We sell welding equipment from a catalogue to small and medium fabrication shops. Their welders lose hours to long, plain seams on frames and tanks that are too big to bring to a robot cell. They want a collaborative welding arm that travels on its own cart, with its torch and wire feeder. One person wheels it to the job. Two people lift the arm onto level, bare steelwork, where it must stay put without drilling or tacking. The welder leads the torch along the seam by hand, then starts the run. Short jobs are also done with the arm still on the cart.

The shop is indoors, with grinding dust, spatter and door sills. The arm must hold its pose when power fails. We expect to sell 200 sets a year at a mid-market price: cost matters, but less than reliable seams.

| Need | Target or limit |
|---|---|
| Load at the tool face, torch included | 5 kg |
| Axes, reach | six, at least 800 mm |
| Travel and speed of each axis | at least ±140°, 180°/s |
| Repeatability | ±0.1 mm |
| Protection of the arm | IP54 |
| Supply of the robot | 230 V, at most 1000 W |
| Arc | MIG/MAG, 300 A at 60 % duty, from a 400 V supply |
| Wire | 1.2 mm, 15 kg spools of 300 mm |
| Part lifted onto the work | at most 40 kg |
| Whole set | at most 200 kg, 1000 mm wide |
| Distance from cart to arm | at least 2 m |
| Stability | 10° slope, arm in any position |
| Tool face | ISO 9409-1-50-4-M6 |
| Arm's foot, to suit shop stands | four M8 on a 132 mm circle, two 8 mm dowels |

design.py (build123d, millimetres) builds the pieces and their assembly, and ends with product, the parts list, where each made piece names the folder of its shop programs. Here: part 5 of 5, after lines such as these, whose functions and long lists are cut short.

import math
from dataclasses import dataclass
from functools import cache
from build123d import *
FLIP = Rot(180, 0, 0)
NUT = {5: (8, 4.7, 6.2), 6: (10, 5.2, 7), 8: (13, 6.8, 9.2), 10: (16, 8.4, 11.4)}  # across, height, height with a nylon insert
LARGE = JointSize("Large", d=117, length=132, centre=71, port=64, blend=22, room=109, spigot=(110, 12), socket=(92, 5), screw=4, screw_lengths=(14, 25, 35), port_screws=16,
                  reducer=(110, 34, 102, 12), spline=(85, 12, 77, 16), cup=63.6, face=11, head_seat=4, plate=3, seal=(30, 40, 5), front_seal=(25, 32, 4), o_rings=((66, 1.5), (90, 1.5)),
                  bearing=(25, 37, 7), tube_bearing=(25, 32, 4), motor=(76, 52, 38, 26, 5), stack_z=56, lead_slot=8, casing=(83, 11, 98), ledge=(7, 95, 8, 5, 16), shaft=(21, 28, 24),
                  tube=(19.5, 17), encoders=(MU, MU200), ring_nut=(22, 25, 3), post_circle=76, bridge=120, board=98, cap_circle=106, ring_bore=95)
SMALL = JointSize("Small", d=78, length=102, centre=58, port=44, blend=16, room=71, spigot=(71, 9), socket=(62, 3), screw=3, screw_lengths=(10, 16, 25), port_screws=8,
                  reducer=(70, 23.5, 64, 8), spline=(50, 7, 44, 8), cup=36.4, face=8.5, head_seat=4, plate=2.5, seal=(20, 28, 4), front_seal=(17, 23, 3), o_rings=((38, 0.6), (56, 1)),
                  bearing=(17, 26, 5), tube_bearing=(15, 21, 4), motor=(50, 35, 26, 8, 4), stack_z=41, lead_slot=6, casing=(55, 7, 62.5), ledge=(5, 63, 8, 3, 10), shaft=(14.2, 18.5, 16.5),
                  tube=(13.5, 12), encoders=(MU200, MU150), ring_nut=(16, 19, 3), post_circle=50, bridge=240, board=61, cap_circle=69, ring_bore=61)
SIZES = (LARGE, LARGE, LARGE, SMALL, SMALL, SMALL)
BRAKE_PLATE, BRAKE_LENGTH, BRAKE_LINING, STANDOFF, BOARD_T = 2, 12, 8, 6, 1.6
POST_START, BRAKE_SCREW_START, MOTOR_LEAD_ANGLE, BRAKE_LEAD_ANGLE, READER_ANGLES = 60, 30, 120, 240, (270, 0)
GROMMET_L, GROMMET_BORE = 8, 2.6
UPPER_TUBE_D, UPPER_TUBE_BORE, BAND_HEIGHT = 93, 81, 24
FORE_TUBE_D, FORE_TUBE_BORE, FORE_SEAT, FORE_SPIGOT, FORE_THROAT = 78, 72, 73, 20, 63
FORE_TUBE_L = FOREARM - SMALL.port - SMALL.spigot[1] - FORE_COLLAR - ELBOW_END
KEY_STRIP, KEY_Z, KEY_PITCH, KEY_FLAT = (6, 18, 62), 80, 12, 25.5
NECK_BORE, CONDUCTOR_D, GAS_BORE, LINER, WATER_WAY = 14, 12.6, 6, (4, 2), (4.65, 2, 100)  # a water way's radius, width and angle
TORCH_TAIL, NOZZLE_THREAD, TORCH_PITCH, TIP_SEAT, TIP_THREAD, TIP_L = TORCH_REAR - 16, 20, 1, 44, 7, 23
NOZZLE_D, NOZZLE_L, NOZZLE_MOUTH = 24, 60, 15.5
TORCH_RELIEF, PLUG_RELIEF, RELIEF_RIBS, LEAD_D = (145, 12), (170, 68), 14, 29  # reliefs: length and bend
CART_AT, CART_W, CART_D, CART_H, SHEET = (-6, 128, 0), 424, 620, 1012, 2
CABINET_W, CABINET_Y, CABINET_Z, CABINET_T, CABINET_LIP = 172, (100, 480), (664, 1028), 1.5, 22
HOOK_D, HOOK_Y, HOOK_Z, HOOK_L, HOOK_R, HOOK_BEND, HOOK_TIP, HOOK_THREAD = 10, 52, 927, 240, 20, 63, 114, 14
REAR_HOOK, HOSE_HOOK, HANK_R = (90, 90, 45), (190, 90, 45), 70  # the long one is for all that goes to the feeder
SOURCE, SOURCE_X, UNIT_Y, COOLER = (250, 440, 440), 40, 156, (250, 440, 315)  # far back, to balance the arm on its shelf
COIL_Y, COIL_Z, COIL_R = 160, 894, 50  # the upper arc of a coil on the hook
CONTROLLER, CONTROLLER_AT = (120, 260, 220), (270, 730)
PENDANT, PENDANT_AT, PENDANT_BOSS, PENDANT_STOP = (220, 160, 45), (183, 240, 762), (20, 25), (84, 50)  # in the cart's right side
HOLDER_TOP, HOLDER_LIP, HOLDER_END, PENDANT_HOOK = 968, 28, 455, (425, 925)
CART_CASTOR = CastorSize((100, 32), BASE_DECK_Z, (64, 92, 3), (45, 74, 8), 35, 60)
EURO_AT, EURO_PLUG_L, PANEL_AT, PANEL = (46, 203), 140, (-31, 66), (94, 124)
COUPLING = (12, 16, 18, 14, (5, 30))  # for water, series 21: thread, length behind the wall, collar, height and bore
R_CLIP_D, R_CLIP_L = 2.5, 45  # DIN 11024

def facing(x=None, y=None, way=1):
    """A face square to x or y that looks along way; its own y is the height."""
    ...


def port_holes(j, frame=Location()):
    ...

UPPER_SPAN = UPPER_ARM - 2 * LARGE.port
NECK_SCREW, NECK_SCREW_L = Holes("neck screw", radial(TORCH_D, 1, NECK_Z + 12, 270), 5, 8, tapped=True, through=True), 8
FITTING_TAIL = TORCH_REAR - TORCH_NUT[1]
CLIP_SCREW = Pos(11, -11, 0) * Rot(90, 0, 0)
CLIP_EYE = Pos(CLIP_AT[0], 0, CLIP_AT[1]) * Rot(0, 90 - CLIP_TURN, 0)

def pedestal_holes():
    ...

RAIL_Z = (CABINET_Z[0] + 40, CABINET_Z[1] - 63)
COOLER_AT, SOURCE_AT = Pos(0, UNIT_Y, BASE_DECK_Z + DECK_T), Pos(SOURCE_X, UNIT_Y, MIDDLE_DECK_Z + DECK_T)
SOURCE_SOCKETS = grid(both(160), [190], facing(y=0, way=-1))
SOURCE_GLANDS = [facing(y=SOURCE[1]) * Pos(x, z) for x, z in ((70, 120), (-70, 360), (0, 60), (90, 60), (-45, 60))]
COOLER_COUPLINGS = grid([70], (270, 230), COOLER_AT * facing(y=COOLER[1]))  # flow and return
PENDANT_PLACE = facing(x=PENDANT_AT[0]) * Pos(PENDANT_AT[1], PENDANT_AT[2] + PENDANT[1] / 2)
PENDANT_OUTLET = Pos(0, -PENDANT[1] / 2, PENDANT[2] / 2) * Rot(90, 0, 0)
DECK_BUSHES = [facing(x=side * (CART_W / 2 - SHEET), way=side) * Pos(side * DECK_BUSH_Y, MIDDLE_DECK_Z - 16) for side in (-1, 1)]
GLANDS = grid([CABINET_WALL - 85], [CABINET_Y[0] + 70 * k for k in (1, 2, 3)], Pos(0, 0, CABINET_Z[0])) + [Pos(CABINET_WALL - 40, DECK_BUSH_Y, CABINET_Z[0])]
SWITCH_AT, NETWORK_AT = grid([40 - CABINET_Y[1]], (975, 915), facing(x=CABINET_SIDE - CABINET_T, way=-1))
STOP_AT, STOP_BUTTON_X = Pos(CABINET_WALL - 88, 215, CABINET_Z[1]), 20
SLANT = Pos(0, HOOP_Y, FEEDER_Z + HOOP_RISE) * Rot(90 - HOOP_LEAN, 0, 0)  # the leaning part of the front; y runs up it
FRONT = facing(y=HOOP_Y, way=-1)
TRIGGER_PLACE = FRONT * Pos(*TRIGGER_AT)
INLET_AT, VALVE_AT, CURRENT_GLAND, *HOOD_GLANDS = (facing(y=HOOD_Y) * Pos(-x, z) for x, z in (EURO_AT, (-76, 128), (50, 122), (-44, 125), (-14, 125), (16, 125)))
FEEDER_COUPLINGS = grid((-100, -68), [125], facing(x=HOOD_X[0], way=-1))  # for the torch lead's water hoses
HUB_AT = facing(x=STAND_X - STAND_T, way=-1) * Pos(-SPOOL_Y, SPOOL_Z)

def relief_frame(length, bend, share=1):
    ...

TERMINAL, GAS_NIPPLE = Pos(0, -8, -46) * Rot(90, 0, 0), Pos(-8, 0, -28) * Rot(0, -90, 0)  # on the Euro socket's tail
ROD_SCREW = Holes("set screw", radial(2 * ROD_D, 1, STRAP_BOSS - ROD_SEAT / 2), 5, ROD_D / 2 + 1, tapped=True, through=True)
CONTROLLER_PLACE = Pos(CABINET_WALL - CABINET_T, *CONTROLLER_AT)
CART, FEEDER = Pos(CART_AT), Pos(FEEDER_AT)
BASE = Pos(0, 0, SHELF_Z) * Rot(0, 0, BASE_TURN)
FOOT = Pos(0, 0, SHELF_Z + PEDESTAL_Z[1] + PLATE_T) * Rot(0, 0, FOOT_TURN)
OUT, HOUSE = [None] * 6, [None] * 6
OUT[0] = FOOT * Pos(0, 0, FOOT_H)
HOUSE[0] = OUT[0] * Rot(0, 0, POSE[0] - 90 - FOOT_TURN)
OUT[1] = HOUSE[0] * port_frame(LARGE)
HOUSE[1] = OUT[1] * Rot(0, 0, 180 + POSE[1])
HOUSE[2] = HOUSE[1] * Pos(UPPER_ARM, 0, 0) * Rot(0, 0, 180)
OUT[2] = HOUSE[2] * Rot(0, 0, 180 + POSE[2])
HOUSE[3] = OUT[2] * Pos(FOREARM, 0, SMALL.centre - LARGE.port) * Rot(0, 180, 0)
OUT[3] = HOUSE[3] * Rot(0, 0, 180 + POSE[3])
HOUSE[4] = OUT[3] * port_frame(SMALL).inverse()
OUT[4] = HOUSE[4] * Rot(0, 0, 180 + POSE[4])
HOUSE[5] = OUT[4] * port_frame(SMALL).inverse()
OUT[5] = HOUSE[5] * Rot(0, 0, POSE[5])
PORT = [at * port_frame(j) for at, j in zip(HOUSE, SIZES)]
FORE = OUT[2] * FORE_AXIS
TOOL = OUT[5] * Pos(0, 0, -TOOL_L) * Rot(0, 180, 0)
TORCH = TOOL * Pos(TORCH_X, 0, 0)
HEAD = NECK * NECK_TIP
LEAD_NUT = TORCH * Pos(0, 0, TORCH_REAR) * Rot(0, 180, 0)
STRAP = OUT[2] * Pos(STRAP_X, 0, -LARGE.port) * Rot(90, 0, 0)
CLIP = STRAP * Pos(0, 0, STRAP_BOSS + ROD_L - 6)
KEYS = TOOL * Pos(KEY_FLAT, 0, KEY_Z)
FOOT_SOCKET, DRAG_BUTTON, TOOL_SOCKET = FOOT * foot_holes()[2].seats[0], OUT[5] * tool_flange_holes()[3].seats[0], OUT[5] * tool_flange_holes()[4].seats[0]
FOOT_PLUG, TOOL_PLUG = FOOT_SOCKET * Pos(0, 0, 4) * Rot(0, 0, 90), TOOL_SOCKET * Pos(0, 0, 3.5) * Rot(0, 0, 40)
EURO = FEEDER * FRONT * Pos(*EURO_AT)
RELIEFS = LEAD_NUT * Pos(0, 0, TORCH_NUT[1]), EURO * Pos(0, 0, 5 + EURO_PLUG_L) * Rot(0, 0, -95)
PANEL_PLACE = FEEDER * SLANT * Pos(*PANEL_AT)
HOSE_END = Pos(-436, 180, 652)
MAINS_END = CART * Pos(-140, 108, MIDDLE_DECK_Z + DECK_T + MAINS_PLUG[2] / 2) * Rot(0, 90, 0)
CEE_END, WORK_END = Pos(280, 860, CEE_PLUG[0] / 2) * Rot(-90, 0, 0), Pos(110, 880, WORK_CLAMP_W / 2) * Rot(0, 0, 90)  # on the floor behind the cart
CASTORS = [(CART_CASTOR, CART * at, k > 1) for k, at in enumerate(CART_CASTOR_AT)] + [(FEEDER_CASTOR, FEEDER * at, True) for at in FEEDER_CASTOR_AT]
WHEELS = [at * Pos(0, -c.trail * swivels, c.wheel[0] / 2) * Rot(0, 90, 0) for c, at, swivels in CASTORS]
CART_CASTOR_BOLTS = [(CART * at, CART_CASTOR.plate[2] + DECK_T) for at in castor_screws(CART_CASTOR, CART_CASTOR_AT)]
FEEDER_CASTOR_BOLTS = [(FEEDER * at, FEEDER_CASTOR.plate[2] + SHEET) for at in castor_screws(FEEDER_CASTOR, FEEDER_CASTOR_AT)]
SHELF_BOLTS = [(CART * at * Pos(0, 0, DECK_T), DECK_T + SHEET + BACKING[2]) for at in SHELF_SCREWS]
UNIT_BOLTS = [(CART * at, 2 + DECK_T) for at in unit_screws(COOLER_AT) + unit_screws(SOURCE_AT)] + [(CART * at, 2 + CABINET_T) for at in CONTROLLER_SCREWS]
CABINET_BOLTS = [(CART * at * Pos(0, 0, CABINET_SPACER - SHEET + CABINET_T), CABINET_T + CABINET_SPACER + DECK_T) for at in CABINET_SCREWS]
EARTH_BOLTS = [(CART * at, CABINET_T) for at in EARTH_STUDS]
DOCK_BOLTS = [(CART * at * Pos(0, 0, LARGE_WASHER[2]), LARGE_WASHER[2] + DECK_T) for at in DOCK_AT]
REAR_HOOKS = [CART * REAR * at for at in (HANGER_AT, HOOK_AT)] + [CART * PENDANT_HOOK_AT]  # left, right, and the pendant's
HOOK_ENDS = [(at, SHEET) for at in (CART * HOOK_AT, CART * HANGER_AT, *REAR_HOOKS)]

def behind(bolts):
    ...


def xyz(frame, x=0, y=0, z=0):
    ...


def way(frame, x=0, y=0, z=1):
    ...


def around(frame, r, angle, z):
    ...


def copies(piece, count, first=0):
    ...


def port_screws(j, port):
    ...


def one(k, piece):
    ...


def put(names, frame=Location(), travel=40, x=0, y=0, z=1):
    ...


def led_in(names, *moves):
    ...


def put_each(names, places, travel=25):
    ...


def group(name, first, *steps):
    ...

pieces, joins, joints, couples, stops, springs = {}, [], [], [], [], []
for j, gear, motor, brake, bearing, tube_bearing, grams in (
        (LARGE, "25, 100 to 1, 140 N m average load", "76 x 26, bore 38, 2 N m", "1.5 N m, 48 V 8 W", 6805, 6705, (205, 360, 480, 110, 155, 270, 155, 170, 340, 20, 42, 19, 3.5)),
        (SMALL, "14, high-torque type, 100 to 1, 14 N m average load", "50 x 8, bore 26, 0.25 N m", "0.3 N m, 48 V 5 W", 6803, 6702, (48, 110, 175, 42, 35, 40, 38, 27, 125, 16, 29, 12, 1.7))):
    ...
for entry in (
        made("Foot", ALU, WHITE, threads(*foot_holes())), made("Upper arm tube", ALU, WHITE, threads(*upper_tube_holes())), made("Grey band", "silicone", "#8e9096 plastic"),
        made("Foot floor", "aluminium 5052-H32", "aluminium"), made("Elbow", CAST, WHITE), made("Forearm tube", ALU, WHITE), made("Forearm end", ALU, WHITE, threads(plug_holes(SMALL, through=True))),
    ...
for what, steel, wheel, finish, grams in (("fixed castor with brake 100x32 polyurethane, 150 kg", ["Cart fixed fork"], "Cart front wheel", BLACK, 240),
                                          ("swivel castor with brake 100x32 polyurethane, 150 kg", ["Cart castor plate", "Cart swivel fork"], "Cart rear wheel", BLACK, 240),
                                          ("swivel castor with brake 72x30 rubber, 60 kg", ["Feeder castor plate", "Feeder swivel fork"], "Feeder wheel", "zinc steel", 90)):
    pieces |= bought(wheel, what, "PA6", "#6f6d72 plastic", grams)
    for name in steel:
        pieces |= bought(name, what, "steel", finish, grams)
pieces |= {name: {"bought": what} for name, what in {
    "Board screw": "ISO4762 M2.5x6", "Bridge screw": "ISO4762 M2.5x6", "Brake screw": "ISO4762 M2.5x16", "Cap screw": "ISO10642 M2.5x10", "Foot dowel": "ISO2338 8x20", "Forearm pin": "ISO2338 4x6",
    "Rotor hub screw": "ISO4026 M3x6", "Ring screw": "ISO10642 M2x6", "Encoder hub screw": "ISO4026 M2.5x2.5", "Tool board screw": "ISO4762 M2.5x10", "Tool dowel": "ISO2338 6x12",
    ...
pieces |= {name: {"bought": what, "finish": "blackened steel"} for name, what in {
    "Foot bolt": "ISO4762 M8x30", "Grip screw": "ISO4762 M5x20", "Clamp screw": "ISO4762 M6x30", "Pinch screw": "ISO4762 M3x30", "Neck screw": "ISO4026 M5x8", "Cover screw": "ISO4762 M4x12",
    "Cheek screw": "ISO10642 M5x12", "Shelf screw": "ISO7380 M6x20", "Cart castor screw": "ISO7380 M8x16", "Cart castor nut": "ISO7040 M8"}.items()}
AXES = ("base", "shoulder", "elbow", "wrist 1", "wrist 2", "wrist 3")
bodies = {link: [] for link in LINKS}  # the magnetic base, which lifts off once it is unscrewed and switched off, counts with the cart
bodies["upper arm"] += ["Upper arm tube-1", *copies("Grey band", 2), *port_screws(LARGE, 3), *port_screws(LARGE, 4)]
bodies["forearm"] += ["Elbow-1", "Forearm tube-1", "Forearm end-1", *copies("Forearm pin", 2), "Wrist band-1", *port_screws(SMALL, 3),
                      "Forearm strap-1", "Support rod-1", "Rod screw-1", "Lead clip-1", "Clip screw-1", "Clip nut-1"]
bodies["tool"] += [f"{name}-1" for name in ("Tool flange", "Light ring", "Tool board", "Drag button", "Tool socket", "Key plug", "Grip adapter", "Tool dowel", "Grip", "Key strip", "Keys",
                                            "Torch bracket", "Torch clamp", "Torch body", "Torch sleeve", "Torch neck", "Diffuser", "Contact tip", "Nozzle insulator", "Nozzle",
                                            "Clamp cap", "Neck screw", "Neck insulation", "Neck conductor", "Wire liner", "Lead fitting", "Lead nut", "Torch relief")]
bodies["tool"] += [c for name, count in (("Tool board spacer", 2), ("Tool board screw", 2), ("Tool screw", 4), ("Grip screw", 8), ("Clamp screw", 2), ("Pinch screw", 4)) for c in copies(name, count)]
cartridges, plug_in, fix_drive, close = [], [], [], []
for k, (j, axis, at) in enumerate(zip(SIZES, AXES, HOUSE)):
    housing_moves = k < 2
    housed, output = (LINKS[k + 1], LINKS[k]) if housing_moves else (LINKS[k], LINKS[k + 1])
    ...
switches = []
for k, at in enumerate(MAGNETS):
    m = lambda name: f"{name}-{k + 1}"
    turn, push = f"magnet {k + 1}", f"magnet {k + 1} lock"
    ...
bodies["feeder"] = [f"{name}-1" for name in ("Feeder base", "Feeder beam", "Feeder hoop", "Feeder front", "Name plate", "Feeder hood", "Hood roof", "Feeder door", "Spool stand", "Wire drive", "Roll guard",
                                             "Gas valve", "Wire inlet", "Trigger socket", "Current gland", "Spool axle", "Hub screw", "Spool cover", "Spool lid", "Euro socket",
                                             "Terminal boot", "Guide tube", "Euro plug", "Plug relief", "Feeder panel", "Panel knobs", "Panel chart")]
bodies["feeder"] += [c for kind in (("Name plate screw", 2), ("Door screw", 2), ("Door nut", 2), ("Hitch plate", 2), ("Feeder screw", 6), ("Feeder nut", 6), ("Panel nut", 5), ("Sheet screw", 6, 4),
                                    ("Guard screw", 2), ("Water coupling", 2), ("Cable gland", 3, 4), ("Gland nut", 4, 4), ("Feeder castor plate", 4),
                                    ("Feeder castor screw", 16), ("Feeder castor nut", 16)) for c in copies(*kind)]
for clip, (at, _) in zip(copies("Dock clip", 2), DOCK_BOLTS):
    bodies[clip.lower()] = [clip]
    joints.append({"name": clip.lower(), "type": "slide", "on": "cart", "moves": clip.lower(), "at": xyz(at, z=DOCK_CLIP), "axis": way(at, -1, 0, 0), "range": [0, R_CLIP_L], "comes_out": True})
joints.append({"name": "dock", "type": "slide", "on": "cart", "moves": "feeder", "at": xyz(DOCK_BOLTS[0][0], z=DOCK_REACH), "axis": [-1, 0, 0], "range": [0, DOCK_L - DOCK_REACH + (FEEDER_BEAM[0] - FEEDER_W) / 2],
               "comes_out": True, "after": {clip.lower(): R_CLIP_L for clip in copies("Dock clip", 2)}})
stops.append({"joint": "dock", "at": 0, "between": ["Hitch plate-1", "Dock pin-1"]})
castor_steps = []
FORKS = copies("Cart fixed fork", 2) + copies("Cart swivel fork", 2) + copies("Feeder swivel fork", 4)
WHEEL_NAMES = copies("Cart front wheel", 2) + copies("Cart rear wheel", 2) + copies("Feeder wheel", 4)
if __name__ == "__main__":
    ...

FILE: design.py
    for k, ((c, at, swivels), hub, fork, wheel) in enumerate(zip(CASTORS, WHEELS, FORKS, WHEEL_NAMES), 1):
        owner = "cart" if c is CART_CASTOR else "feeder"
        if swivels:
            bodies[fork.lower()] = [fork]
            joints.append({"name": f"swivel {k}", "type": "hinge", "on": owner, "moves": fork.lower(), "at": xyz(at, z=c.height - 9), "axis": [0, 0, 1]})
        bodies[wheel.lower()] = [wheel]
        joints.append({"name": f"wheel {k}", "type": "hinge", "on": fork.lower() if swivels else owner, "moves": wheel.lower(), "at": xyz(hub), "axis": [1, 0, 0], "holds_by": [fork, wheel]})
        castor_steps.append(put([fork, wheel] + [fork.replace("swivel fork", "castor plate")] * swivels, z=-1))

    bodies["spool"] = ["Spool hub-1", "Wire spool-1", "Hub nut-1"]
    joints.append({"name": "spool", "type": "hinge", "on": "feeder", "moves": "spool", "at": xyz(FEEDER * HUB_AT, z=50), "axis": [1, 0, 0], "holds_by": ["Spool axle-1", "Spool hub-1"]})

    def bolt_up(use, bolts, first=0, screw_way=None, nut_way=None):
        """A way is the path from the place outward; bolts stand in pairs, left and right in turn, and the left ones take its mirror image."""
        steps = []
        for names, path, travel, z in ((copies(f"{use} screw", len(bolts), first), screw_way, 32, 1), (copies(f"{use} nut", len(bolts), first), nut_way, 14, -1)):
            steps += [led_in(names[k::4] + names[k + 1::4], *[((k - 1) * x, y, z) for x, y, z in path]) for k in (0, 2)] if path else [put(names, bolts[0][0], travel, z=z)]
        return steps

    POSTS = ["Left post-1", "Right post-1", "Left post-2", "Right post-2"]
    # The frames are MIG stitch welded. Glue is retaining compound in the joints, sealant at the foot's floor, contact adhesive under the mat, and epoxy elsewhere.
    # Screws in tapped holes, the ring nuts and the plain nuts on the rods go in with threadlocker; the pedestal screws and the thumb screws, which are often undone, go in dry.
    joins += [[post, deck, "weld"] for post in POSTS for deck in ("Base deck-1", "Middle deck-1", "Cart top-1")]
    joins += [[post, rail, "weld"] for post in (POSTS[0], POSTS[3]) for rail in copies("Side rail", 2)]
    joins += [[f"{a}-1", f"{b}-1", how] for a, b, how in (
        ("Left shelf bracket", "Shelf", "weld"), ("Right shelf bracket", "Shelf", "weld"), ("Top mat", "Cart top", "glue"), ("Feeder hoop", "Feeder base", "weld"),
        ("Feeder front", "Feeder hoop", "weld"), ("Feeder front", "Feeder base", "weld"), ("Feeder hood", "Feeder base", "weld"), ("Hood roof", "Feeder hood", "weld"),
        ("Torch clamp", "Torch body", "clamp"), ("Clamp cap", "Torch body", "clamp"), ("Terminal boot", "Euro socket", "press"), ("Mains plug", "Middle deck", "rests"),
        ("Foot floor", "Foot", "glue"), ("Forearm tube", "Elbow", "glue"), ("Forearm end", "Forearm tube", "glue"), ("Key strip", "Grip", "glue"), ("Tool dowel", "Grip adapter", "press"),
        ("Forearm strap", "Forearm tube", "clamp"), ("Lead clip", "Support rod", "clamp"), ("Teach pendant", "Pendant holder", "rests"), ("Feeder beam", "Feeder base", "weld"))]
    joins += [[dowel, "Adapter plate-1", "press"] for dowel in copies("Foot dowel", 2)] + [[pin, "Forearm tube-1", "press"] for pin in copies("Forearm pin", 2)]
    joins += [[plate, "Feeder base-1", "weld"] for plate in copies("Hitch plate", 2)] + [[nut, "Shelf-1", "weld"] for nut in copies("Pedestal nut", 3)]
    joins += [[name, sheet, "press"] for names, sheet in ((copies("Door nut", 2), "Feeder hood-1"), (copies("Holder nut", 3), "Pendant holder-1"), (copies("Deck bush", 2), "Middle deck-1")) for name in names]

    LEFT, RIGHT = facing(x=0, way=-1), facing(x=0)
    order = [
        *cartridges, *switches,
        group("foot", "Foot-1", put("Foot floor-1", z=-1)),
        group("adapter", "Grip adapter-1", put("Tool dowel-1", TOOL, z=-1)),
        group("elbow", "Elbow-1", *plug_in[2]),
        group("wrist 1", "Small housing-2", *plug_in[3]),
        group("wrist 2", "Small housing-3", *plug_in[4]),
        group("tool end", "Tool flange-1", put(copies("Tool board spacer", 2), OUT[5]), put("Tool board-1", OUT[5]), put(copies("Tool board screw", 2), OUT[5], 50),
              put("Drag button-1", DRAG_BUTTON), put("Tool socket-1", TOOL_SOCKET), {"put": ["Light ring-1"], "in_place": "opened"}, *plug_in[5]),
        group("wrist", "Small housing-1", put("@wrist 1", HOUSE[3], 100, z=-1), *fix_drive[3], put("@wrist 2", HOUSE[4], 100, z=-1), *fix_drive[4],
              put("@tool end", HOUSE[5], 100, z=-1), *fix_drive[5], *close[4], *close[5]),
        group("robot", "Pedestal-1", *[put(f"@magnet-{k + 1}", travel=60) for k in range(3)], *put_each(copies("Cheek screw", 24), [BASE * at for at in pedestal_holes()[1].at]),
              put("Adapter plate-1"), put(copies("Plate screw", 3), travel=60), put(copies("Foot dowel", 2)), put("@foot"), put(copies("Foot bolt", 4), travel=120), put("Foot socket-1", FOOT_SOCKET, 20),
              *plug_in[0], put("Large housing-1", HOUSE[0], 130), *fix_drive[0],
              *plug_in[1], put("Large housing-2", HOUSE[1], 130), *fix_drive[1],
              put("Upper arm tube-1", PORT[1]), *put_each(port_screws(LARGE, 3), port_holes(LARGE, PORT[1]).at), put("Grey band-1", PORT[1], 320),
              put("Large housing-3", PORT[1]), *put_each(port_screws(LARGE, 4), port_holes(LARGE, PORT[2]).at), {"put": ["Grey band-2"], "in_place": "threaded"},
              put("@elbow", HOUSE[2], 130, z=-1), *fix_drive[2],
              put("Forearm tube-1", FORE), put("Forearm end-1", FORE), put(copies("Forearm pin", 2), FORE, 10, x=1, z=0),
              put("Forearm strap-1", FORE, 180), put("@wrist", FORE), *put_each(port_screws(SMALL, 3), port_holes(SMALL, PORT[3]).at), {"put": ["Wrist band-1"], "in_place": "threaded"},
              *[step for steps in close[:4] for step in steps],
              put("@adapter", TOOL), put(copies("Tool screw", 4), TOOL), put("Grip-1", TOOL, 20), put(copies("Grip screw", 4), TOOL, 125),
              put(["Key strip-1", "Keys-1"], TOOL, x=1, z=0), put("Key plug-1", TOOL_SOCKET), put("Torch bracket-1", TOOL, 20), put(copies("Grip screw", 4, 4), TOOL, 30),
              put("Torch clamp-1", TOOL), put(copies("Clamp screw", 2), TOOL, 50), *[put(names, TOOL, x=1, z=0) for names in ("Torch body-1", "Clamp cap-1", copies("Pinch screw", 4))],
              put([f"{name}-1" for name in ("Torch sleeve", "Torch neck", "Neck insulation", "Neck conductor", "Diffuser", "Nozzle insulator")], TOOL, 90),
              put("Neck screw-1", TORCH * NECK_SCREW.at[0], 12), put(["Lead fitting-1", "Lead nut-1", "Torch relief-1"], LEAD_NUT, 75),
              {"put": ["Wire liner-1"], "in_place": "threaded"}, put("Contact tip-1", HEAD), put("Nozzle-1", HEAD, 80),
              put("Support rod-1", STRAP), put("Rod screw-1", STRAP * ROD_SCREW.at[0], 10), put("Lead clip-1", STRAP), *bolt_up("Clip", [(CLIP * CLIP_SCREW, 22)])),
        group("shelf", "Shelf-1", put("Left shelf bracket-1", LEFT), put("Right shelf bracket-1", RIGHT), put(copies("Pedestal nut", 3))),
        group("hood", "Feeder hood-1", put(copies("Door nut", 2), LEFT, 10), put("Hood roof-1")),
        group("socket", "Euro socket-1", put("Terminal boot-1", FRONT, 60, z=-1)),
        group("feeder", "Feeder base-1", put("Feeder beam-1", FRONT, z=-1), put("Feeder hoop-1"), put("Feeder front-1", FRONT, 120), put("@hood", FRONT, 150, z=-1), put(copies("Hitch plate", 2), RIGHT), *castor_steps[4:],
              *bolt_up("Feeder castor", FEEDER_CASTOR_BOLTS, screw_way=[(0, 0, -14), (7, 0, 0), (0, 0, -20), (60, 0, 0)])[:2], led_in(copies("Feeder castor nut", 16), (0, 0, 100), (260, 0, 0)),
              *[step for name, nut, at in (("Wire inlet-1", "Panel nut-2", INLET_AT), *zip(copies("Cable gland", 3, 4), copies("Gland nut", 3, 4), HOOD_GLANDS),
                                           ("Current gland-1", "Gland nut-8", CURRENT_GLAND), ("Trigger socket-1", "Panel nut-3", TRIGGER_PLACE))
                for step in (put(name, at), led_in(nut, way(at, z=-40), (200, 0, 0)))],
              put(copies("Water coupling", 2), LEFT), led_in(copies("Panel nut", 2, 3), (40, 0, 0), (0, 0, 90), (200, 0, 0)),
              led_in("Gas valve-1", (0, -30, 0), (220, 0, 0)), put("Panel nut-1", VALVE_AT),
              led_in("Wire drive-1", (0, 0, 90), (200, 0, 0)), put("Spool stand-1"), led_in(copies("Feeder screw", 6), (0, 0, 275), (300, 0, 0)), put(copies("Feeder nut", 6), z=-1),
              put("@socket", FRONT, 90), put(copies("Sheet screw", 2, 4), FRONT), put("Guide tube-1", FRONT, 140),
              *[led_in(names, (30, 0, 0), (0, 0, 30), (80, 0, 0)) for names in ("Roll guard-1", copies("Guard screw", 2))],
              put(["Feeder panel-1", "Panel knobs-1", "Panel chart-1"], SLANT), put(copies("Sheet screw", 4, 6), SLANT), put("Name plate-1", SLANT), put(copies("Name plate screw", 2), SLANT),
              put("Spool cover-1", LEFT, 200), put(["Spool axle-1", "Spool hub-1"], LEFT, 120), put("Hub screw-1", RIGHT), put(["Euro plug-1", "Plug relief-1"], FRONT)),
        *[group(f"hook {k}", hook, put(f"Rod nut-{k}", at, z=-1), put(f"Hook washer-{k}", at, z=-1))
          for k, (hook, (at, _)) in enumerate(zip(("Cable hook-1", "Lead hanger-1", "Hose hook-1", *copies("Rear hook", 2)), HOOK_ENDS), 1)],
        group("holder", "Pendant holder-1", put(copies("Holder nut", 3), LEFT, 10), put("@hook 5", RIGHT), put("Hook washer-10", LEFT), put("Rod nut-10", LEFT)),
        *[group(name.lower(), f"{name}-1", put(f"Earth screw-{k}", at), *[led_in(f"Earth {nut}-{k}", way(at, z=-50), (x, 0, 0)) for nut in ("nut", "lock nut")], *more)
          for k, name, x, (at, _), more in zip((1, 2), ("Cabinet body", "Cabinet cover"), (-200, 200), EARTH_BOLTS,
                                               ([], [put("Mains switch-1", LEFT), put("Network socket-1", LEFT), put(copies("Gland nut", 2, 8), RIGHT)]))],
        {"put": ["Base deck-1"]}, put(POSTS[:2], y=-1, z=0, travel=100), put(POSTS[2:], y=1, z=0, travel=100), put("Middle deck-1", travel=520), put(copies("Side rail", 2), RIGHT),
        put("Cart top-1", travel=60), *castor_steps[:4], *bolt_up("Cart castor", CART_CASTOR_BOLTS, screw_way=[(0, 0, -18), (30, 0, 0), (0, 0, -130)])[:2],
        *[led_in(nut, (0, 0, 40), (0, 200 if k < 8 and k % 2 == 0 else -200, 0), (450, 0, 0)) for k, nut in enumerate(copies("Cart castor nut", 16))],
        put("Top mat-1"), *put_each(copies("Deck bush", 2), DECK_BUSHES), put("@shelf", FRONT, 60), *[led_in(f"Backing plate-{k}", (0, 120, 0), (x, 0, 0)) for k, x in ((1, -150), (2, 150))],
        *bolt_up("Shelf", SHELF_BOLTS, nut_way=[(0, 120, 0), (150, 0, 0)]),
        *[step for k, (at, _) in enumerate(HOOK_ENDS[:4], 1)
          for step in (put(f"@hook {k}", at), *[led_in(name, way(at, z=-120), (0, -150 if k < 3 else 150, 0)) for name in (f"Hook washer-{k + 5}", f"Rod nut-{k + 5}")])],
        put(copies("Dock washer", 2), LEFT), put(copies("Dock pin", 2), LEFT), led_in(copies("Dock nut", 2), (20, 0, 0), (0, 0, 40), (500, 0, 0)),
        put(copies("Cabinet spacer", 4), LEFT), put("@cabinet body", LEFT), *bolt_up("Cabinet", CABINET_BOLTS), put(copies("Cable gland", 4), z=-1), put(copies("Gland nut", 4)),
        put(["Stop box-1", "Stop button-1"]), put(copies("Stop box screw", 2), z=-1), put("Controller-1", LEFT, 200), *bolt_up("Unit", UNIT_BOLTS[8:], 8),
        put("@cabinet cover", LEFT, 200), put(copies("Sheet screw", 4), LEFT),
        put("@feeder", LEFT), *[put(clip, at, R_CLIP_L, x=-1, z=0) for clip, (at, _) in zip(copies("Dock clip", 2), DOCK_BOLTS)],
        led_in("Water cooler-1", (0, -60, 0), (0, 0, 30), (400, 0, 0)), led_in(copies("Unit screw", 4), (0, 0, 334), (450, 0, 0)), put(copies("Unit nut", 4), z=-1),
        led_in(["Welding source-1", "Source lid-1"], (0, -60, 0), (360, 0, 0)), *[put(names, y=1, z=0, travel=120) for names in (copies("Source gland", 5), copies("Cooler coupling", 2))],
        *bolt_up("Unit", UNIT_BOLTS[4:8], 4, [(0, 0, 60), (450, 0, 0)], [(0, 0, -30), (-60, 0, 0), (0, 600, 0)]),
        led_in("@holder", (0, 0, -35), (150, 0, 0)), put(copies("Holder screw", 3), RIGHT), led_in(["Teach pendant-1", "Pendant stop button-1"], (0, 0, HOLDER_LIP + 4), (150, 0, 0)),
        led_in("@robot", (0, 0, 10), (0, -400, 0)), put(copies("Pedestal screw", 3), z=-1), put("Arm cable plug-1", FOOT_SOCKET, 20), put("Gas regulator-1", z=-1),
        led_in("Mains plug-1", (0, 0, 20), (400, 0, 0)), put("Source plug-1"), put("Work clamp-1"),
        led_in("Feeder door-1", (2, 18, 0), (0, 0, 15), (0, 50, 75), (14, 0, 0), (0, 600, 0)), led_in(copies("Door screw", 2), (32, 0, 0), (0, 0, 50), (0, -400, 0)),
        put("Wire spool-1", LEFT, 200), put("Hub nut-1", LEFT), put("Spool lid-1", LEFT, 200)]

    # 230 V 5 A: mains cable to the controller's inlet, through both poles of the mains switch, and back to its fuses, supply, stop relay and drive contactors.
    #   Its earth terminals have a lead each to the cabinet and to its cover; the cabinet's screws bond the frame. The coat is masked at all of these.
    # 48 V behind T8 A, 6 A usual and 13 A for a moment: controller, arm cable, foot socket, then with the CAN pair from board to board to the elbow.
    #   The elbow's board hands it on through a 3 A fuse (J5) to the wrists and the tool board; the controller holds their sum to 2.5 A.
    #   Each drive board feeds its motor (J3; 10 A and 15 A peak, wrists 1.5 A and 3 A). Switching regulators make its 12 V and the 5 V for logic and encoder readers.
    # SAFE, 48 V 0.8 A behind 2 A: from the supply, ahead of the contactors, through a contact of each stop channel and on a core of its own to every drive board.
    #   It alone feeds the brakes (J4, through 0.5 A fuses; 0.17 A, 0.1 A) and enables the gate supplies, so a turning motor cannot hold a brake open.
    # 24 V 1.5 A behind a 2 A fuse: tool board to the M8 socket and the keys; the drag button is an input of the tool board.
    # 24 V 0.1 A: two channels from the stop relay through the stop buttons of cabinet and pendant, in series. When either opens, SAFE and the 48 V are cut,
    #   the brakes fall in and ARC ON drops. They come back only with the pendant's reset key. The pendant's cable reaches as far as the arm's.
    # 400 V, 16 A usual and 20 A peak: welding source. It feeds the cooler (230 V 1.3 A), the feeder's control unit (24 V 4 A, for wire drive and gas valve) and the arc (270 A, and 350 A at 60 % duty).
    # Water: cooler, flow hose, the feeder's coupling, torch, the other coupling, return hose. The source strikes no arc while the flow switch in the cooler's return is open.
    BUS = (("+48V", "red"), ("GND", "black"), ("CANH", "yellow"), ("CANL", "green"), ("SAFE", "orange"))
    # Ways in a joint, as radius, angle and height: from a plug to the cable bridge, from a plug to the port, from the motor and from the brake to their plugs
    WAYS = {"Large": {"bridge": ((40, 250, 124), (30, 246, 130), (7, 246, 132)), "wrists": ((35, 225, 123), (27, 231, 130), (7, 232, 132)),
                      "port": ((46, -6, 120), (49, 0, 110), (49, 0, 84), (55, 0, 72.5)),
                      "motor": ((37, 120, 93), (46, 120, 99), (48, 122, 112), (46, 120, 119)), "brake": ((42, 240, 113.5), (46, 240, 118), (46, 236, 129))},
            "Small": {"bridge": ((19, 90, 100), (6, 90, 99.5)), "port": ((27.5, 17, 98.5), (31.5, 2, 89), (31.5, 0, 68), (36, 0, 59)),
                      "motor": ((25, 120, 58.5), (31, 120, 64), (31.5, 120, 83), (28, 133, 98)), "brake": ((28, 240, 78), (31, 240, 83), (28, 228, 95))}}

    def led(k, name):
        return [around(HOUSE[k], *spot) for spot in WAYS[SIZES[k].name][name]]

    def plugged(k, ref):
        return {"board": one(k, "drive board"), "ref": ref, "after": one(k, "Board screw")}

    def end(on, by, at, **words):
        return {"on": on, "by": by, "at": xyz(at), "out": way(at), "row": way(at, 0, 1, 0), **words}

    def hold(at, **words):
        return {**words, "at": xyz(at), "along": way(at)}

    def down_shaft(k):
        """The bus is gripped on the axis at both ends of the tube: by the housing's bridge and by the output's grommet. All the twist lies between them."""
        j = SIZES[k]
        top, foot, eye = j.bridge_z - 0.5, j.boss_z + GROMMET_L - 3, one(k, "Bridge grommet")
        return hold(HOUSE[k] * Pos(0, 0, top), by=eye, after=eye), round(1.03 * (top - foot)), hold(OUT[k] * Pos(0, 0, foot), by=one(k, "grommet"))

    def harness(name, after, first, *via, cover=None, **conductors):
        """One chain from end to end. via: free lengths, points and holds, and last the far end."""
        *via, last = via
        run = ["a", *[f"h{k}" if isinstance(item, dict) else item for k, item in enumerate(via)], "b"]
        return {"name": name, **({"after": after} if after else {}), "ends": {"a": first, "b": last}, "holds": {f"h{k}": item for k, item in enumerate(via) if isinstance(item, dict)},
                "runs": [{"via": run, **cover} if cover else run], **conductors}

    def wires(nets, size, amps):
        return {"wires": [[net, f"a.{k}", f"b.{k}", f"{size} {colour}", amps] for k, (net, colour) in enumerate(nets, 1)]}

    def bus(gauge, amps, brakes=0, supply="+48V"):
        power, data, safe = wires([(supply, "red"), BUS[1]], f"AWG{gauge} PTFE flex", amps), *[wires(BUS, "AWG22 PTFE flex", load) for load in (0.05, brakes)]
        return {"cover": {"cover": "twisted"}, "wires": power["wires"] + data["wires"][2:4] + safe["wires"][4:] * (brakes > 0)}

    def cable(kind, d, *cores, **words):
        cores = [[net, str(k), str(k), colour, amps] for k, (net, colour, amps) in enumerate(cores, 1)]
        return {"cables": [{"kind": kind, "d": d, "from": "a", "to": "b", **({"cores": cores} if cores else {}), **words}]}

    def taped(tube, frame, bore, length):
        """Taped to a tube's wall near both ends and in the middle."""
        first, middle, last = (hold(frame * Pos(bore / 2 - 2, 0, z), by="tape", on=tube) for z in (40, length / 2, length - 40))
        return first, round(length / 2 - 36), middle, round(length / 2 - 36), last

    UPPER = PORT[1] * Rot(0, 0, 180)
    harnesses = [
        harness("Base bus", "@base drive", end("Foot socket-1", "solder", FOOT_SOCKET * Pos(0, 0, -14) * FLIP, pitch=3, after="Foot socket-1"), 95, xyz(FOOT, -10, 0, 42),
                *down_shaft(0)[::-1], 62, *led(0, "bridge")[::-1], plugged(0, "J1") | {"fitted_in_place": True}, **bus(18, 6, 0.8)),
        harness("Shoulder bus", "@shoulder drive", plugged(0, "J2"), 77, *led(0, "port"), *down_shaft(1)[::-1], 62, *led(1, "bridge")[::-1], plugged(1, "J1") | {"fitted_in_place": True}, **bus(18, 5, 0.65)),
        harness("Upper arm bus", "Upper arm tube-1", plugged(1, "J2"), 90, *led(1, "port")[:1], around(HOUSE[1], 49, 0, 108), *taped("Upper arm tube-1", UPPER, UPPER_TUBE_BORE, UPPER_SPAN),
                90, around(HOUSE[2], 49, 0, 108), *led(2, "port")[:1], plugged(2, "J2"), **bus(18, 4, 0.5)),
        harness("Forearm bus", "Forearm tube-1", plugged(2, "J5") | {"fitted_in_place": True}, 57, *led(2, "wrists"), *down_shaft(2), 170, xyz(OUT[2], 20, 0, -48), xyz(FORE),
                *taped("Forearm tube-1", FORE, FORE_TUBE_BORE, FORE_TUBE_L), 140, around(HOUSE[3], 70, 0, SMALL.centre), *led(3, "port")[::-1], plugged(3, "J2"), **bus(22, 2.5, 0.3, "WRISTS>+48V")),
        *[harness(f"Wrist {k - 2} bus", f"@wrist {k - 2} drive", plugged(k, "J1") | {"fitted_in_place": True}, 37, *led(k, "bridge"), *down_shaft(k), 70, *led(k + 1, "port")[::-1], plugged(k + 1, "J2"),
                  **bus(22, 2, 0.2)) for k in (3, 4)],
        harness("Tool bus", "@wrist 3 drive", plugged(5, "J1") | {"fitted_in_place": True}, 37, *led(5, "bridge"), *down_shaft(5), 16, {"board": "Tool board-1", "ref": "J1", "after": "Tool board screw-1"}, **bus(22, 1)),
        harness("Drag button lead", "Drag button-1", end("Drag button-1", "lead", DRAG_BUTTON * Pos(0, 0, -8) * FLIP), 34, around(OUT[5], 19, 85, -13), around(OUT[5], 16, 66, -8),
                {"board": "Tool board-1", "ref": "J2"}, **wires((("DRAG", "white"), ("GND", "black")), "AWG26 PTFE", 0.01)),
        harness("Tool socket lead", "Tool socket-1", end("Tool socket-1", "lead", TOOL_SOCKET * Pos(0, 0, -8) * FLIP, pitch=0.8), 38, around(OUT[5], 18, 185, -14), around(OUT[5], 15, 210, -7.5),
                {"board": "Tool board-1", "ref": "J3", "fitted_in_place": True},
                **wires(zip(("IN1", "IN2", "IN3", "IN4", "TOOL", "OUT1", "OUT2", "GND"), ("white", "brown", "green", "yellow", "grey", "pink", "blue", "red")), "AWG26 PTFE", 0.6)),
        harness("Key lead", "Key plug-1", end("Tool socket-1", "M8 8", TOOL_PLUG * Pos(14, 0, 14.4) * Rot(0, 90, 0), drawn="Key plug-1"), 75,
                end("Key strip-1", "mould", KEYS * Pos(KEY_STRIP[0] - 2, 0, -KEY_STRIP[2] / 2) * FLIP), **cable("5x0.14 sensor cable", 3.6, amps=0.02))]
    for k, (j, at) in enumerate(zip(SIZES, HOUSE)):
        gauge, amps, pitch, to_motor, to_brake = (16, 10, 2.1, 55, 41) if j is LARGE else (22, 1.5, 1.75, 71, 41)
        harnesses += [
            harness(f"{AXES[k].capitalize()} motor leads", one(k, "windings"), end(one(k, "windings"), "lead", at * Rot(0, 0, MOTOR_LEAD_ANGLE) * Pos(j.lead_r, 0, j.winding_end), pitch=pitch),
                    to_motor, *led(k, "motor"), plugged(k, "J3") | {"fitted_in_place": True}, **wires(zip("UVW", ("red", "yellow", "blue")), f"AWG{gauge} PTFE", amps)),
            harness(f"{AXES[k].capitalize()} brake leads", one(k, "brake"), end(one(k, "brake"), "lead", at * Rot(0, 0, BRAKE_LEAD_ANGLE) * Pos(j.casing[0] / 2 - 2.5, 0, j.casing[2] + BRAKE_LENGTH)),
                    to_brake, *led(k, "brake"), plugged(k, "J4"), **wires((("COIL", "red"), ("BRAKE", "black")), "AWG26 PTFE", 0.17))]

    def coil(xs, turns, drop, skew=0):
        """Turns that hang on the hook, over it, down the back and up the front; each layer runs from one x to the next."""
        points = []
        for layer, (x0, x1) in enumerate(zip(xs, xs[1:])):
            r, pitch = COIL_R + 9 * layer, (x1 - x0) / turns
            for turn in range(turns):
                arcs = [(COIL_Y + r * math.cos(math.radians(a)), z + r * math.sin(math.radians(a)))
                        for z, angles in ((COIL_Z, (60, 0)), (COIL_Z - drop - 9 * (turn % 3) - 20 * layer, range(0, -181, -45)), (COIL_Z, (180, 135, 95))) for a in angles]
                points += [[round(x0 + pitch * (turn + n / 10) + skew * (COIL_Y + 25 - y) * (1 < n < 8), 1), round(y, 1), round(z, 1)] for n, (y, z) in enumerate(arcs)]
        return [*points, [xs[-1], *points[-10][1:]]]

    def tied_coil(x, count, pitch, r):
        via = []
        for k in range(count):
            top, radius = Pos(x + k * pitch, CART_AT[1] + HOOK_Y, HOOK_Z + (HOOK_D + pitch) / 2), r + 5 * (k % 3)
            via += [hold(top * Rot(-90, 0, 0), by="tape", on="Cable hook-1"), round(2 * math.pi * radius),
                    *[xyz(top * Pos(pitch * a / 360, 0, -radius) * Rot(-a, 0, 0), z=radius) for a in range(45, 360, 45)]]
        return via[:-8]

    def hank(hook, first, pitch, passes, drop, r=HANK_R):
        """Long turns on a rear hook, up the front, over it and down the back; each lies one pitch beside the last."""
        (x, y, z), side = xyz(hook, y=17 - r), way(hook)[0]
        turn = [(0, angle, 0) for angle in range(180, -1, -45)] + [(angle / 180, -angle, drop) for angle in range(0, 181, 45)]
        return [xyz(Pos(x + side * (first + pitch * (k + shift)), y, z - down) * Rot(angle, 0, 0), y=r) for k in range(passes) for shift, angle, down in turn][:-5]

    def into_cabinet(k, pins, pitch=5.08):
        return (hold(CART * GLANDS[k] * Pos(0, 0, -12), by=f"Cable gland-{k + 1}"), 68,
                end("Controller-1", f"pluggable {pitch} {pins}", CART * GLANDS[k] * Pos(0, 0, CONTROLLER_AT[1] - CABINET_Z[0]) * FLIP, fitted_in_place=True))

    SOURCE_PLACE = CART * SOURCE_AT
    PLUS, MINUS = (end("Welding source-1", "mould", SOURCE_PLACE * at * Pos(0, 0, 14)) for at in SOURCE_SOCKETS)
    source_rear = lambda k: end(f"Source gland-{k + 1}", "mould", SOURCE_PLACE * SOURCE_GLANDS[k] * Pos(0, 0, 22))
    through_deck = lambda k: hold(CART * DECK_BUSHES[k], by=f"Deck bush-{k + 1}")
    cooler_rear = lambda k: end("Water cooler-1", "mould", CART * COOLER_AT * Pos(SOURCE_X, 0, 206) * SOURCE_GLANDS[k])
    controller_rear = lambda by, x, z: end("Controller-1", by, CART * CONTROLLER_PLACE * facing(y=CONTROLLER[1] / 2) * Pos(x, z))

    panel_rear = lambda by, x, y: end("Feeder panel-1", by, PANEL_PLACE * Pos(x, y, -24) * FLIP)
    MAINS = lambda amps: (("L", "brown", amps), ("N", "blue", amps), ("PE", "green-yellow", 0))
    # Welding cable, control cable, gas hose and both water hoses are 5 m long and hang on the hooks, so that the feeder can follow the arm to the work
    harnesses += [
        harness("Arm cable", "Controller-1", end("Foot socket-1", "M17 5", FOOT_PLUG * Pos(36, 0, 31.7) * Rot(0, 90, 0), drawn="Arm cable plug-1", after="Arm cable plug-1"),
                3580, [-120, 72, 372], [-166, 90, 412], [-211, 102, 486], [-256, 104, 590], [-298, 96, 695], [-330, 104, 870], [-342, 140, 936], *coil((-346, -298), 4, 125, 0.35),
                [-302, 212, 880], [-322, 214, 640], [-314, 256, 590], *into_cabinet(0, 5),
                **cable("2x1.5 + 3x0.34 screened twisted pair robot cable", 8.6, ("+48V", "red", 6), ("GND", "black", 6), ("CANH", "yellow 0.34 mm2", 0.05), ("CANL", "green 0.34 mm2", 0.05),
                        ("SAFE", "orange 0.34 mm2", 0.8))),
        harness("Controller mains", "Controller-1", end("Mains plug-1", "mould", MAINS_END * FLIP, after="Mains plug-1"), 7430, [-195, 236, 535], [-226, 222, 590], [-226, 150, 665], [-227, 104, 740],
                [-230, 104, 870], [-238, 140, 936], *coil((-240, -288, -240), 5, 120, 0.35),
                [-250, 218, 870], [-270, 216, 630], [-290, 290, 560], [-305, 355, 585], *into_cabinet(1, 3), **cable("3x1.5 rubber cable", 8.6, *MAINS(5))),
        harness("Welder interface", "Controller-1", source_rear(0) | {"after": "Welding source-1"}, 535, [-38, 815, 630], [-118, 820, 670], [-125, 735, 680], [-180, 670, 675],
                hold(CART * Pos(15 - CART_W / 2, CABINET_Y[1], RAIL_Z[0] - 29.5) * Rot(90, 0, 0), tie="Side rail-1"), 335, [-206, 545, 660], [-222, 500, 600], [-268, 462, 568], [-304, 440, 605],
                *into_cabinet(2, 4), **cable("4x0.5 screened cable", 8.6, ("ARC ON", "brown", 0.02), ("ARC OK", "white", 0.02), ("SET", "green", 0.01), ("COMMON", "blue", 0.05))),
        harness("Stop lead", "Controller-1", end("Stop box-1", "lead", CART * STOP_AT * FLIP), 85,
                end("Controller-1", "pluggable 3.81 4", CART * STOP_AT * Pos(0, 40, CONTROLLER_AT[1] + CONTROLLER[2] - CABINET_Z[1])),
                **wires((("STOP A1", "red"), ("STOP A2", "orange"), ("STOP B1", "blue"), ("STOP B2", "white")), "0.5 mm2", 0.1)),
        harness("Pendant cable", "Controller-1", end("Teach pendant-1", "mould", CART * PENDANT_PLACE * PENDANT_OUTLET * Pos(0, 0, PENDANT_BOSS[1]), after="Teach pendant-1"), 4800,
                [205, 385, 695], [228, 435, 675], [243, 485, 700], [245, 498, 780], *hank(REAR_HOOKS[2], 69, -9, 7, 130, r=55), [188, 608, 700], [200, 600, 580], [235, 550, 520], [262, 470, 492], [245, 415, 488],
                through_deck(1), 421, through_deck(0), 202, [-258, 403, 520], *into_cabinet(3, 12, 3.81),
                **cable("12x0.25 screened twisted pair robot cable", 8.6, ("+24V", "red", 0.5), ("0V", "black", 0.5), ("STOP A2", "orange", 0.1), ("STOP A3", "brown", 0.1),
                        ("STOP B2", "white", 0.1), ("STOP B3", "blue", 0.1), ("ENABLE A", "grey", 0.02), ("ENABLE B", "pink", 0.02),
                        ("TX+", "yellow", 0.01), ("TX-", "green", 0.01), ("RX+", "violet", 0.01), ("RX-", "grey-pink", 0.01))),
        harness("Mains switch leads", "Controller-1", controller_rear("pluggable 5.08 4", 30, 190), 230, [-265, 570, 945], [-320, 575, 990],
                end("Mains switch-1", "lead", CART * SWITCH_AT * Pos(0, 0, -24) * FLIP, pitch=3.5), cover={"cover": "sleeve"},
                **wires((("L", "brown"), ("N", "blue"), ("L ON", "black"), ("N ON", "blue")), "1.5 mm2 600 V", 5)),
        harness("Network lead", "Controller-1", controller_rear("RJ45", 30, 110), 240, [-262, 585, 870], [-305, 580, 915],
                end("Network socket-1", "mould", CART * NETWORK_AT * Pos(0, 0, -16) * FLIP), **cable("Cat6 patch cable", 5, amps=0.01)),
        *[harness(name, "Controller-1", end("Controller-1", "ferrule", CART * CONTROLLER_PLACE * Pos(x, 85) * FLIP), length, *[xyz(CART * CONTROLLER_PLACE, x, *p) for p in points],
                  end(f"Earth nut-{k + 1}", "ring M5", behind(EARTH_BOLTS)[k] * Pos(0, 0, NUT[5][1]) * Rot(90, 90, 0)), **wires([("PE", "green-yellow")], "1.5 mm2", 0))
          for k, (name, x, length, points) in enumerate((("Cabinet earth", -40, 115, [(100, -50)]), ("Cover earth", -100, 250, [(110, -48), (180, -45), (200, 0)])))],
        harness("Source mains", None, source_rear(1), 3260, [125, 815, 865], [200, 850, 865], [258, 810, 885], *hank(REAR_HOOKS[1], 71, -15, 2, 620)[-2::-1],
                [277, 626, 200], [278, 680, 70], end("Source plug-1", "mould", CEE_END * FLIP),
                **cable("4x4 rubber cable", 14, ("L1", "brown", 16), ("L2", "black", 16), ("L3", "grey", 16), ("PE", "green-yellow", 0))),
        harness("Cooler supply", None, source_rear(2), 285, [34, 825, 486], cooler_rear(2), **cable("3x0.75 rubber cable", 6.6, *MAINS(1.3))),
        harness("Flow switch lead", None, source_rear(4), 285, [79, 825, 486], cooler_rear(4), **cable("2x0.75 rubber cable", 6.2, ("FLOW 1", "brown", 0.02), ("FLOW 2", "blue", 0.02))),
        harness("Welding current", "Work clamp-1", PLUS, 4980, [-62, 215, 690], [-120, 200, 670], [-165, 260, 640], [-180, 450, 590], [-215, 570, 600], [-228, 624, 670],
                *hank(REAR_HOOKS[0], 10, 15, 3, 460), [-258, 770, 400], [-270, 860, 260], [-290, 880, 170], [-303, 810, 122],
                hold(FEEDER * CURRENT_GLAND * Pos(0, 0, 12) * FLIP, by="Current gland-1"), 220, xyz(FEEDER, 50, 130, 122), xyz(FEEDER, 48, 82, 140),
                end("Euro socket-1", "screw", EURO * TERMINAL), **cable("welding cable H01N2-D 50", 13.5, amps=270)),
        harness("Work lead", None, MINUS, 5230, [128, 218, 692], [170, 204, 682], [212, 245, 665], [216, 450, 620], [216, 590, 660], *hank(REAR_HOOKS[1], 10, 15, 3, 560),
                [246, 768, 200], [235, 820, 70], [180, 876, 20], end("Work clamp-1", "screw", WORK_END * Rot(90, 0, 0)), **cable("welding cable H01N2-D 50", 13.5, amps=270)),
        harness("Feeder control", "Work clamp-1", source_rear(3), 4680, [-80, 815, 560], [-240, 850, 580], [-335, 795, 680], *hank(REAR_HOOKS[0], 151, -9, 4, 180)[::-1],
                [-374, 635, 610], [-385, 720, 535], [-410, 850, 470], [-450, 950, 340], [-500, 980, 240], [-490, 960, 165], [-430, 900, 125], [-397, 820, 125],
                hold(FEEDER * HOOD_GLANDS[0] * Pos(0, 0, 12) * FLIP, by="Cable gland-5"), 385, *[xyz(FEEDER, *p) for p in ((-44, 145, 128), (-38, 102, 172), (-26, 112, 240), (-20, 142, 295))],
                panel_rear("pluggable 5.08 4", 15, 25) | {"fitted_in_place": True}, **cable("4x1 rubber cable", 8.6, ("+24V FEED", "brown", 4), ("0V FEED", "blue", 4), ("SPEED", "black", 0.01), ("START", "grey", 0.02))),
        *[harness(f"Water {use} hose", "Work clamp-1", end(f"Cooler coupling-{k + 1}", "fitting", CART * COOLER_COUPLINGS[k] * Pos(0, 0, COUPLING[3])), 5000,
                  [-110, 810, 405 - 35 * k], [-240 + 20 * k, 845, 470 - 30 * k], [-306 + 36 * k, 800, 600], *hank(REAR_HOOKS[0], 115 - 36 * k, -8.5, 4, 225)[::-1],
                  [-336 + 36 * k, 635, 595], [-340 + 36 * k, 720, 525], [-345 + 36 * k, 860, 460], [-355 + 34 * k, 925, 300], [-364 + 30 * k, 900, 170], [-367 + 30 * k, 815, 125],
                  hold(FEEDER * HOOD_GLANDS[k + 1] * Pos(0, 0, 12) * FLIP, by=f"Cable gland-{k + 6}"), inside, xyz(FEEDER, -26 + 26 * k, 114 - 28 * k, 125),
                  end(f"Water coupling-{k + 1}", "fitting", FEEDER * FEEDER_COUPLINGS[k] * Pos(0, 0, -COUPLING[1]) * FLIP), **cable("black PU hose 8x5", 8))
          for k, (use, inside) in enumerate((("flow", 186), ("return", 240)))],
        harness("Trigger leads", "Feeder panel-1", end("Trigger socket-1", "solder", FEEDER * TRIGGER_PLACE * Pos(0, 0, -8) * FLIP, pitch=3), 235,
                *[xyz(FEEDER, *p) for p in ((40, 45, 135), (15, 70, 200), (5, 85, 275))], panel_rear("JST PH 2", 24, -30), **wires((("TRIGGER", "white"), ("0V FEED", "black")), "AWG24", 0.02)),
        harness("Feed motor leads", "Feeder panel-1", end("Wire drive-1", "lead", FEEDER * Pos(-35, 160, EURO_AT[1] + 21)), 140, panel_rear("JST VH 2", -5, -30),
                **wires((("M+", "red"), ("M-", "black")), "0.75 mm2", 3.5)),
        harness("Gas valve leads", "Feeder panel-1", end("Gas valve-1", "lead", FEEDER * VALVE_AT * Pos(0, 0, -34 - CABINET_T) * FLIP), 285, xyz(FEEDER, -86, 160, 150), xyz(FEEDER, -86, 145, 260),
                panel_rear("JST XH 2", -20, 30), **wires((("V+", "red"), ("V-", "black")), "AWG22", 0.2)),
        harness("Valve hose", "@socket", end("Gas valve-1", "fitting", FEEDER * VALVE_AT * Pos(0, 23, -17 - CABINET_T) * Rot(-90, 0, 0)), 300,
                *[xyz(FEEDER, *p) for p in ((-74, 190, 200), (-72, 140, 215), (-70, 80, 208), (-35, 48, 203))], end("Euro socket-1", "fitting", EURO * GAS_NIPPLE), **cable("black PU hose 6x4", 6)),
        harness("Gas hose", "Work clamp-1", end("Gas regulator-1", "fitting", HOSE_END), 345, [-438, 165, 725], [-444, 125, 810], [-446, 120, 890], *tied_coil(-443, 6, 8.4, 80),
                1720, [-404, 300, 915], [-412, 560, 810], [-400, 690, 740], [-385, 830, 580], [-385, 925, 380], [-405, 945, 230], [-429, 860, 150], [-429, 760, 128],
                end("Gas valve-1", "fitting", FEEDER * VALVE_AT * Pos(0, 0, 20 - CABINET_T)), **cable("red PU hose 8x5", 8))]

    # The torch lead is bought ready-made, with the wire's Bowden liner, current, gas and water in one jacket. Its two water hoses leave the Euro plug
    on = lambda body, *points: [[body, list(p)] for p in points]
    leaving = lambda body, at, sign=1: [body, xyz(at), way(at, z=sign)]
    cables = [
        {"d": LEAD_D, "finish": "black rubber", "through": [
            *[leaving("feeder", RELIEFS[1] * relief_frame(*PLUG_RELIEF, share)) for share in (0, 0.5, 1)],
            *on("cart", (-277, -84, 26), (-199, -146, 15), (-111, -198, 15), (-12, -214, 15), (98, -186, 15), (202, -102, 30), (263, -34, 100), (282, 20, 181), (256, 50, 326), (208, 75, 450)),
            *on("forearm", (-9, 55, 836)), leaving("forearm", CLIP * CLIP_EYE * Pos(0, 0, -12)), leaving("forearm", CLIP * CLIP_EYE * Pos(0, 0, 12)),
            *on("forearm", (-236, -6, 935), (-300, 0, 890), (-352, 0, 821)), *on("tool", (-386, -25, 748), (-385, -50, 702), (-345, -75, 712)),
            *[leaving("tool", RELIEFS[0] * relief_frame(*TORCH_RELIEF, share), -1) for share in (1, 0)]]},
        {"d": 7, "finish": "black rubber", "through": on("cart", (-334, 125, 203), (-330, 85, 214), (-305, 20, 198), (-248, -70, 115), (-188, -150, 40), (-140, -186, 34))},
        {"d": 7, "finish": "black rubber", "through": on("cart", (-285, 128, 197), (-293, 100, 109), (-311, 44, 45), (-279, -32, 32), (-220, -119, 34), (-159, -197, 20))},
        {"d": 7, "finish": "#2f7fb8 plastic", "through": on("cart", (-152, -176, 33), (-146, -190, 62), (-122, -200, 68), (-116, -212, 42), (-142, -206, 34))},
        {"d": 7, "finish": "#2f7fb8 plastic", "through": on("cart", (-241, -77, 101), (-226, -78, 102), (-210, -80, 95))},
        {"d": 7, "finish": "black rubber", "through": on("cart", (-226, -105, 72), (-237, -105, 66), (-248, -105, 59))},
        {"d": 7, "finish": "#d2504e plastic", "through": on("cart", (-159, -197, 20), (-152, -218, 12), (-136, -238, 4), (-116, -228, 4), (-136, -214, 6))}]

    UNFOLDED, READY = (0, 20, -25, -15, 0, 0), (80, 35, -55, -190, -15, 70)
    PROGRAM = [(UNFOLDED, 0.5, False), (READY, 1.2, False), ((71, 62, -88, -241, -17, 80), 0.5, False), ((72.2, 72, -87, -229.4, -17.4, 80), 0.4, False),
               ((81.9, 70, -81.9, -225.4, -21.6, 75), 0.7, True), ((92.4, 70.1, -80.2, -223.4, -26.4, 70), 0.7, True), ((102.9, 72.5, -82.5, -223.9, -31.3, 65), 0.7, True),
               ((103, 58, -78, -228, -31, 66), 0.4, False), (READY, 0.5, False), (UNFOLDED, 1.2, False), ((0,) * 6, 0.5, False)]

    # Held closer than plain turning: the fits in the ports, and the seat whose press alone turns the output tube and its encoder ring
    band = lambda d, size, z=0: {"at": [d / 2, 0, z], "size": size}
    fits = {f"{j.name} output flange": [band(j.plug, "h6"), band(j.tube[0], "H6", -j.socket[1])] for j in (LARGE, SMALL)}
    fits |= {"Upper arm tube": [band(LARGE.plug, "h6", z) for z in (0, UPPER_SPAN)], "Forearm end": [band(SMALL.plug, "h6")], "Tool flange": [band(SMALL.socket[0], "H7")]}

    product = {
        "name": "Portable welding cobot with magnetic base, cart and wire feeder",
        "yearly": 200,
        "pieces": pieces, "bodies": bodies, "joins": joins, "joints": joints, "couples": couples, "stops": stops, "springs": springs, "order": order,
        "tolerances": {piece: {"features": features} for piece, features in fits.items()},
        "cables": cables, "harnesses": harnesses, "bends": [[f"Dock clip-{k}", f"Dock pin-{k}"] for k in (1, 2)],
        # Large joints: 2 N m x 101 x 0.7 = 141 N m, on a gear that bears 140 N m as its average load. Wrists: the gear's 14 N m
        "drives": [{"joint": axis, "by": [one(k, "stator"), one(k, "rotor")], "rated": 130 if k < 3 else 14, "peak": 150 if k < 3 else 28, "speed": 180, "brake": True} for k, axis in enumerate(AXES)],
        "carries": [{"on": ["Cable hook-1"], "newtons": 40}, {"on": ["Lead hanger-1"], "newtons": 60}, *[{"on": [hook], "newtons": 50} for hook in ("Hose hook-1", *copies("Rear hook", 2))]],
        # The arm is rated for 5 kg at its flange, of which grip and torch take 2.4. The working point is the contact tip, which carries nothing.
        "tools": [{"on": "Tool flange-1", "at": xyz(TOOL), "payload_kg": 5}, {"on": "Contact tip-1", "at": xyz(HEAD, z=TIP_SEAT + TIP_L), "payload_kg": 0}],
        "show": [{"move": dict(zip(AXES, angles)), "seconds": seconds, "steady": welds} for angles, seconds, welds in PROGRAM],
        # The mass of the whole set is an estimate: a 22 kg arm, with base, torch, cart, source, cooler, feeder and wire.
        # Volts and watts are the controller's, and the IP number is the arm's; the source has its own 400 V cable, and the cabinet is vented
        "spec": {"grams": 160000, "volts": 230, "watts": 1000, "ip": 54, "mates": [["Tool flange-1", "PCD 50"], ["Foot-1", "PCD 132"]],
                 "flows": [{"of": "argon", "bar": 0.3, "in": xyz(TORCH, (GAS_BORE + LINER[0]) / 4, 0, FITTING_TAIL + 2), "out": xyz(HEAD, x=6, z=NOZZLE_L + 8), "bore": 1},
                           {"of": "water", "bar": 3, "in": xyz(TORCH, 0, WATER_WAY[0], FITTING_TAIL + 2), "out": xyz(TORCH, 0, -WATER_WAY[0], FITTING_TAIL + 2), "bore": 2}]},
    }
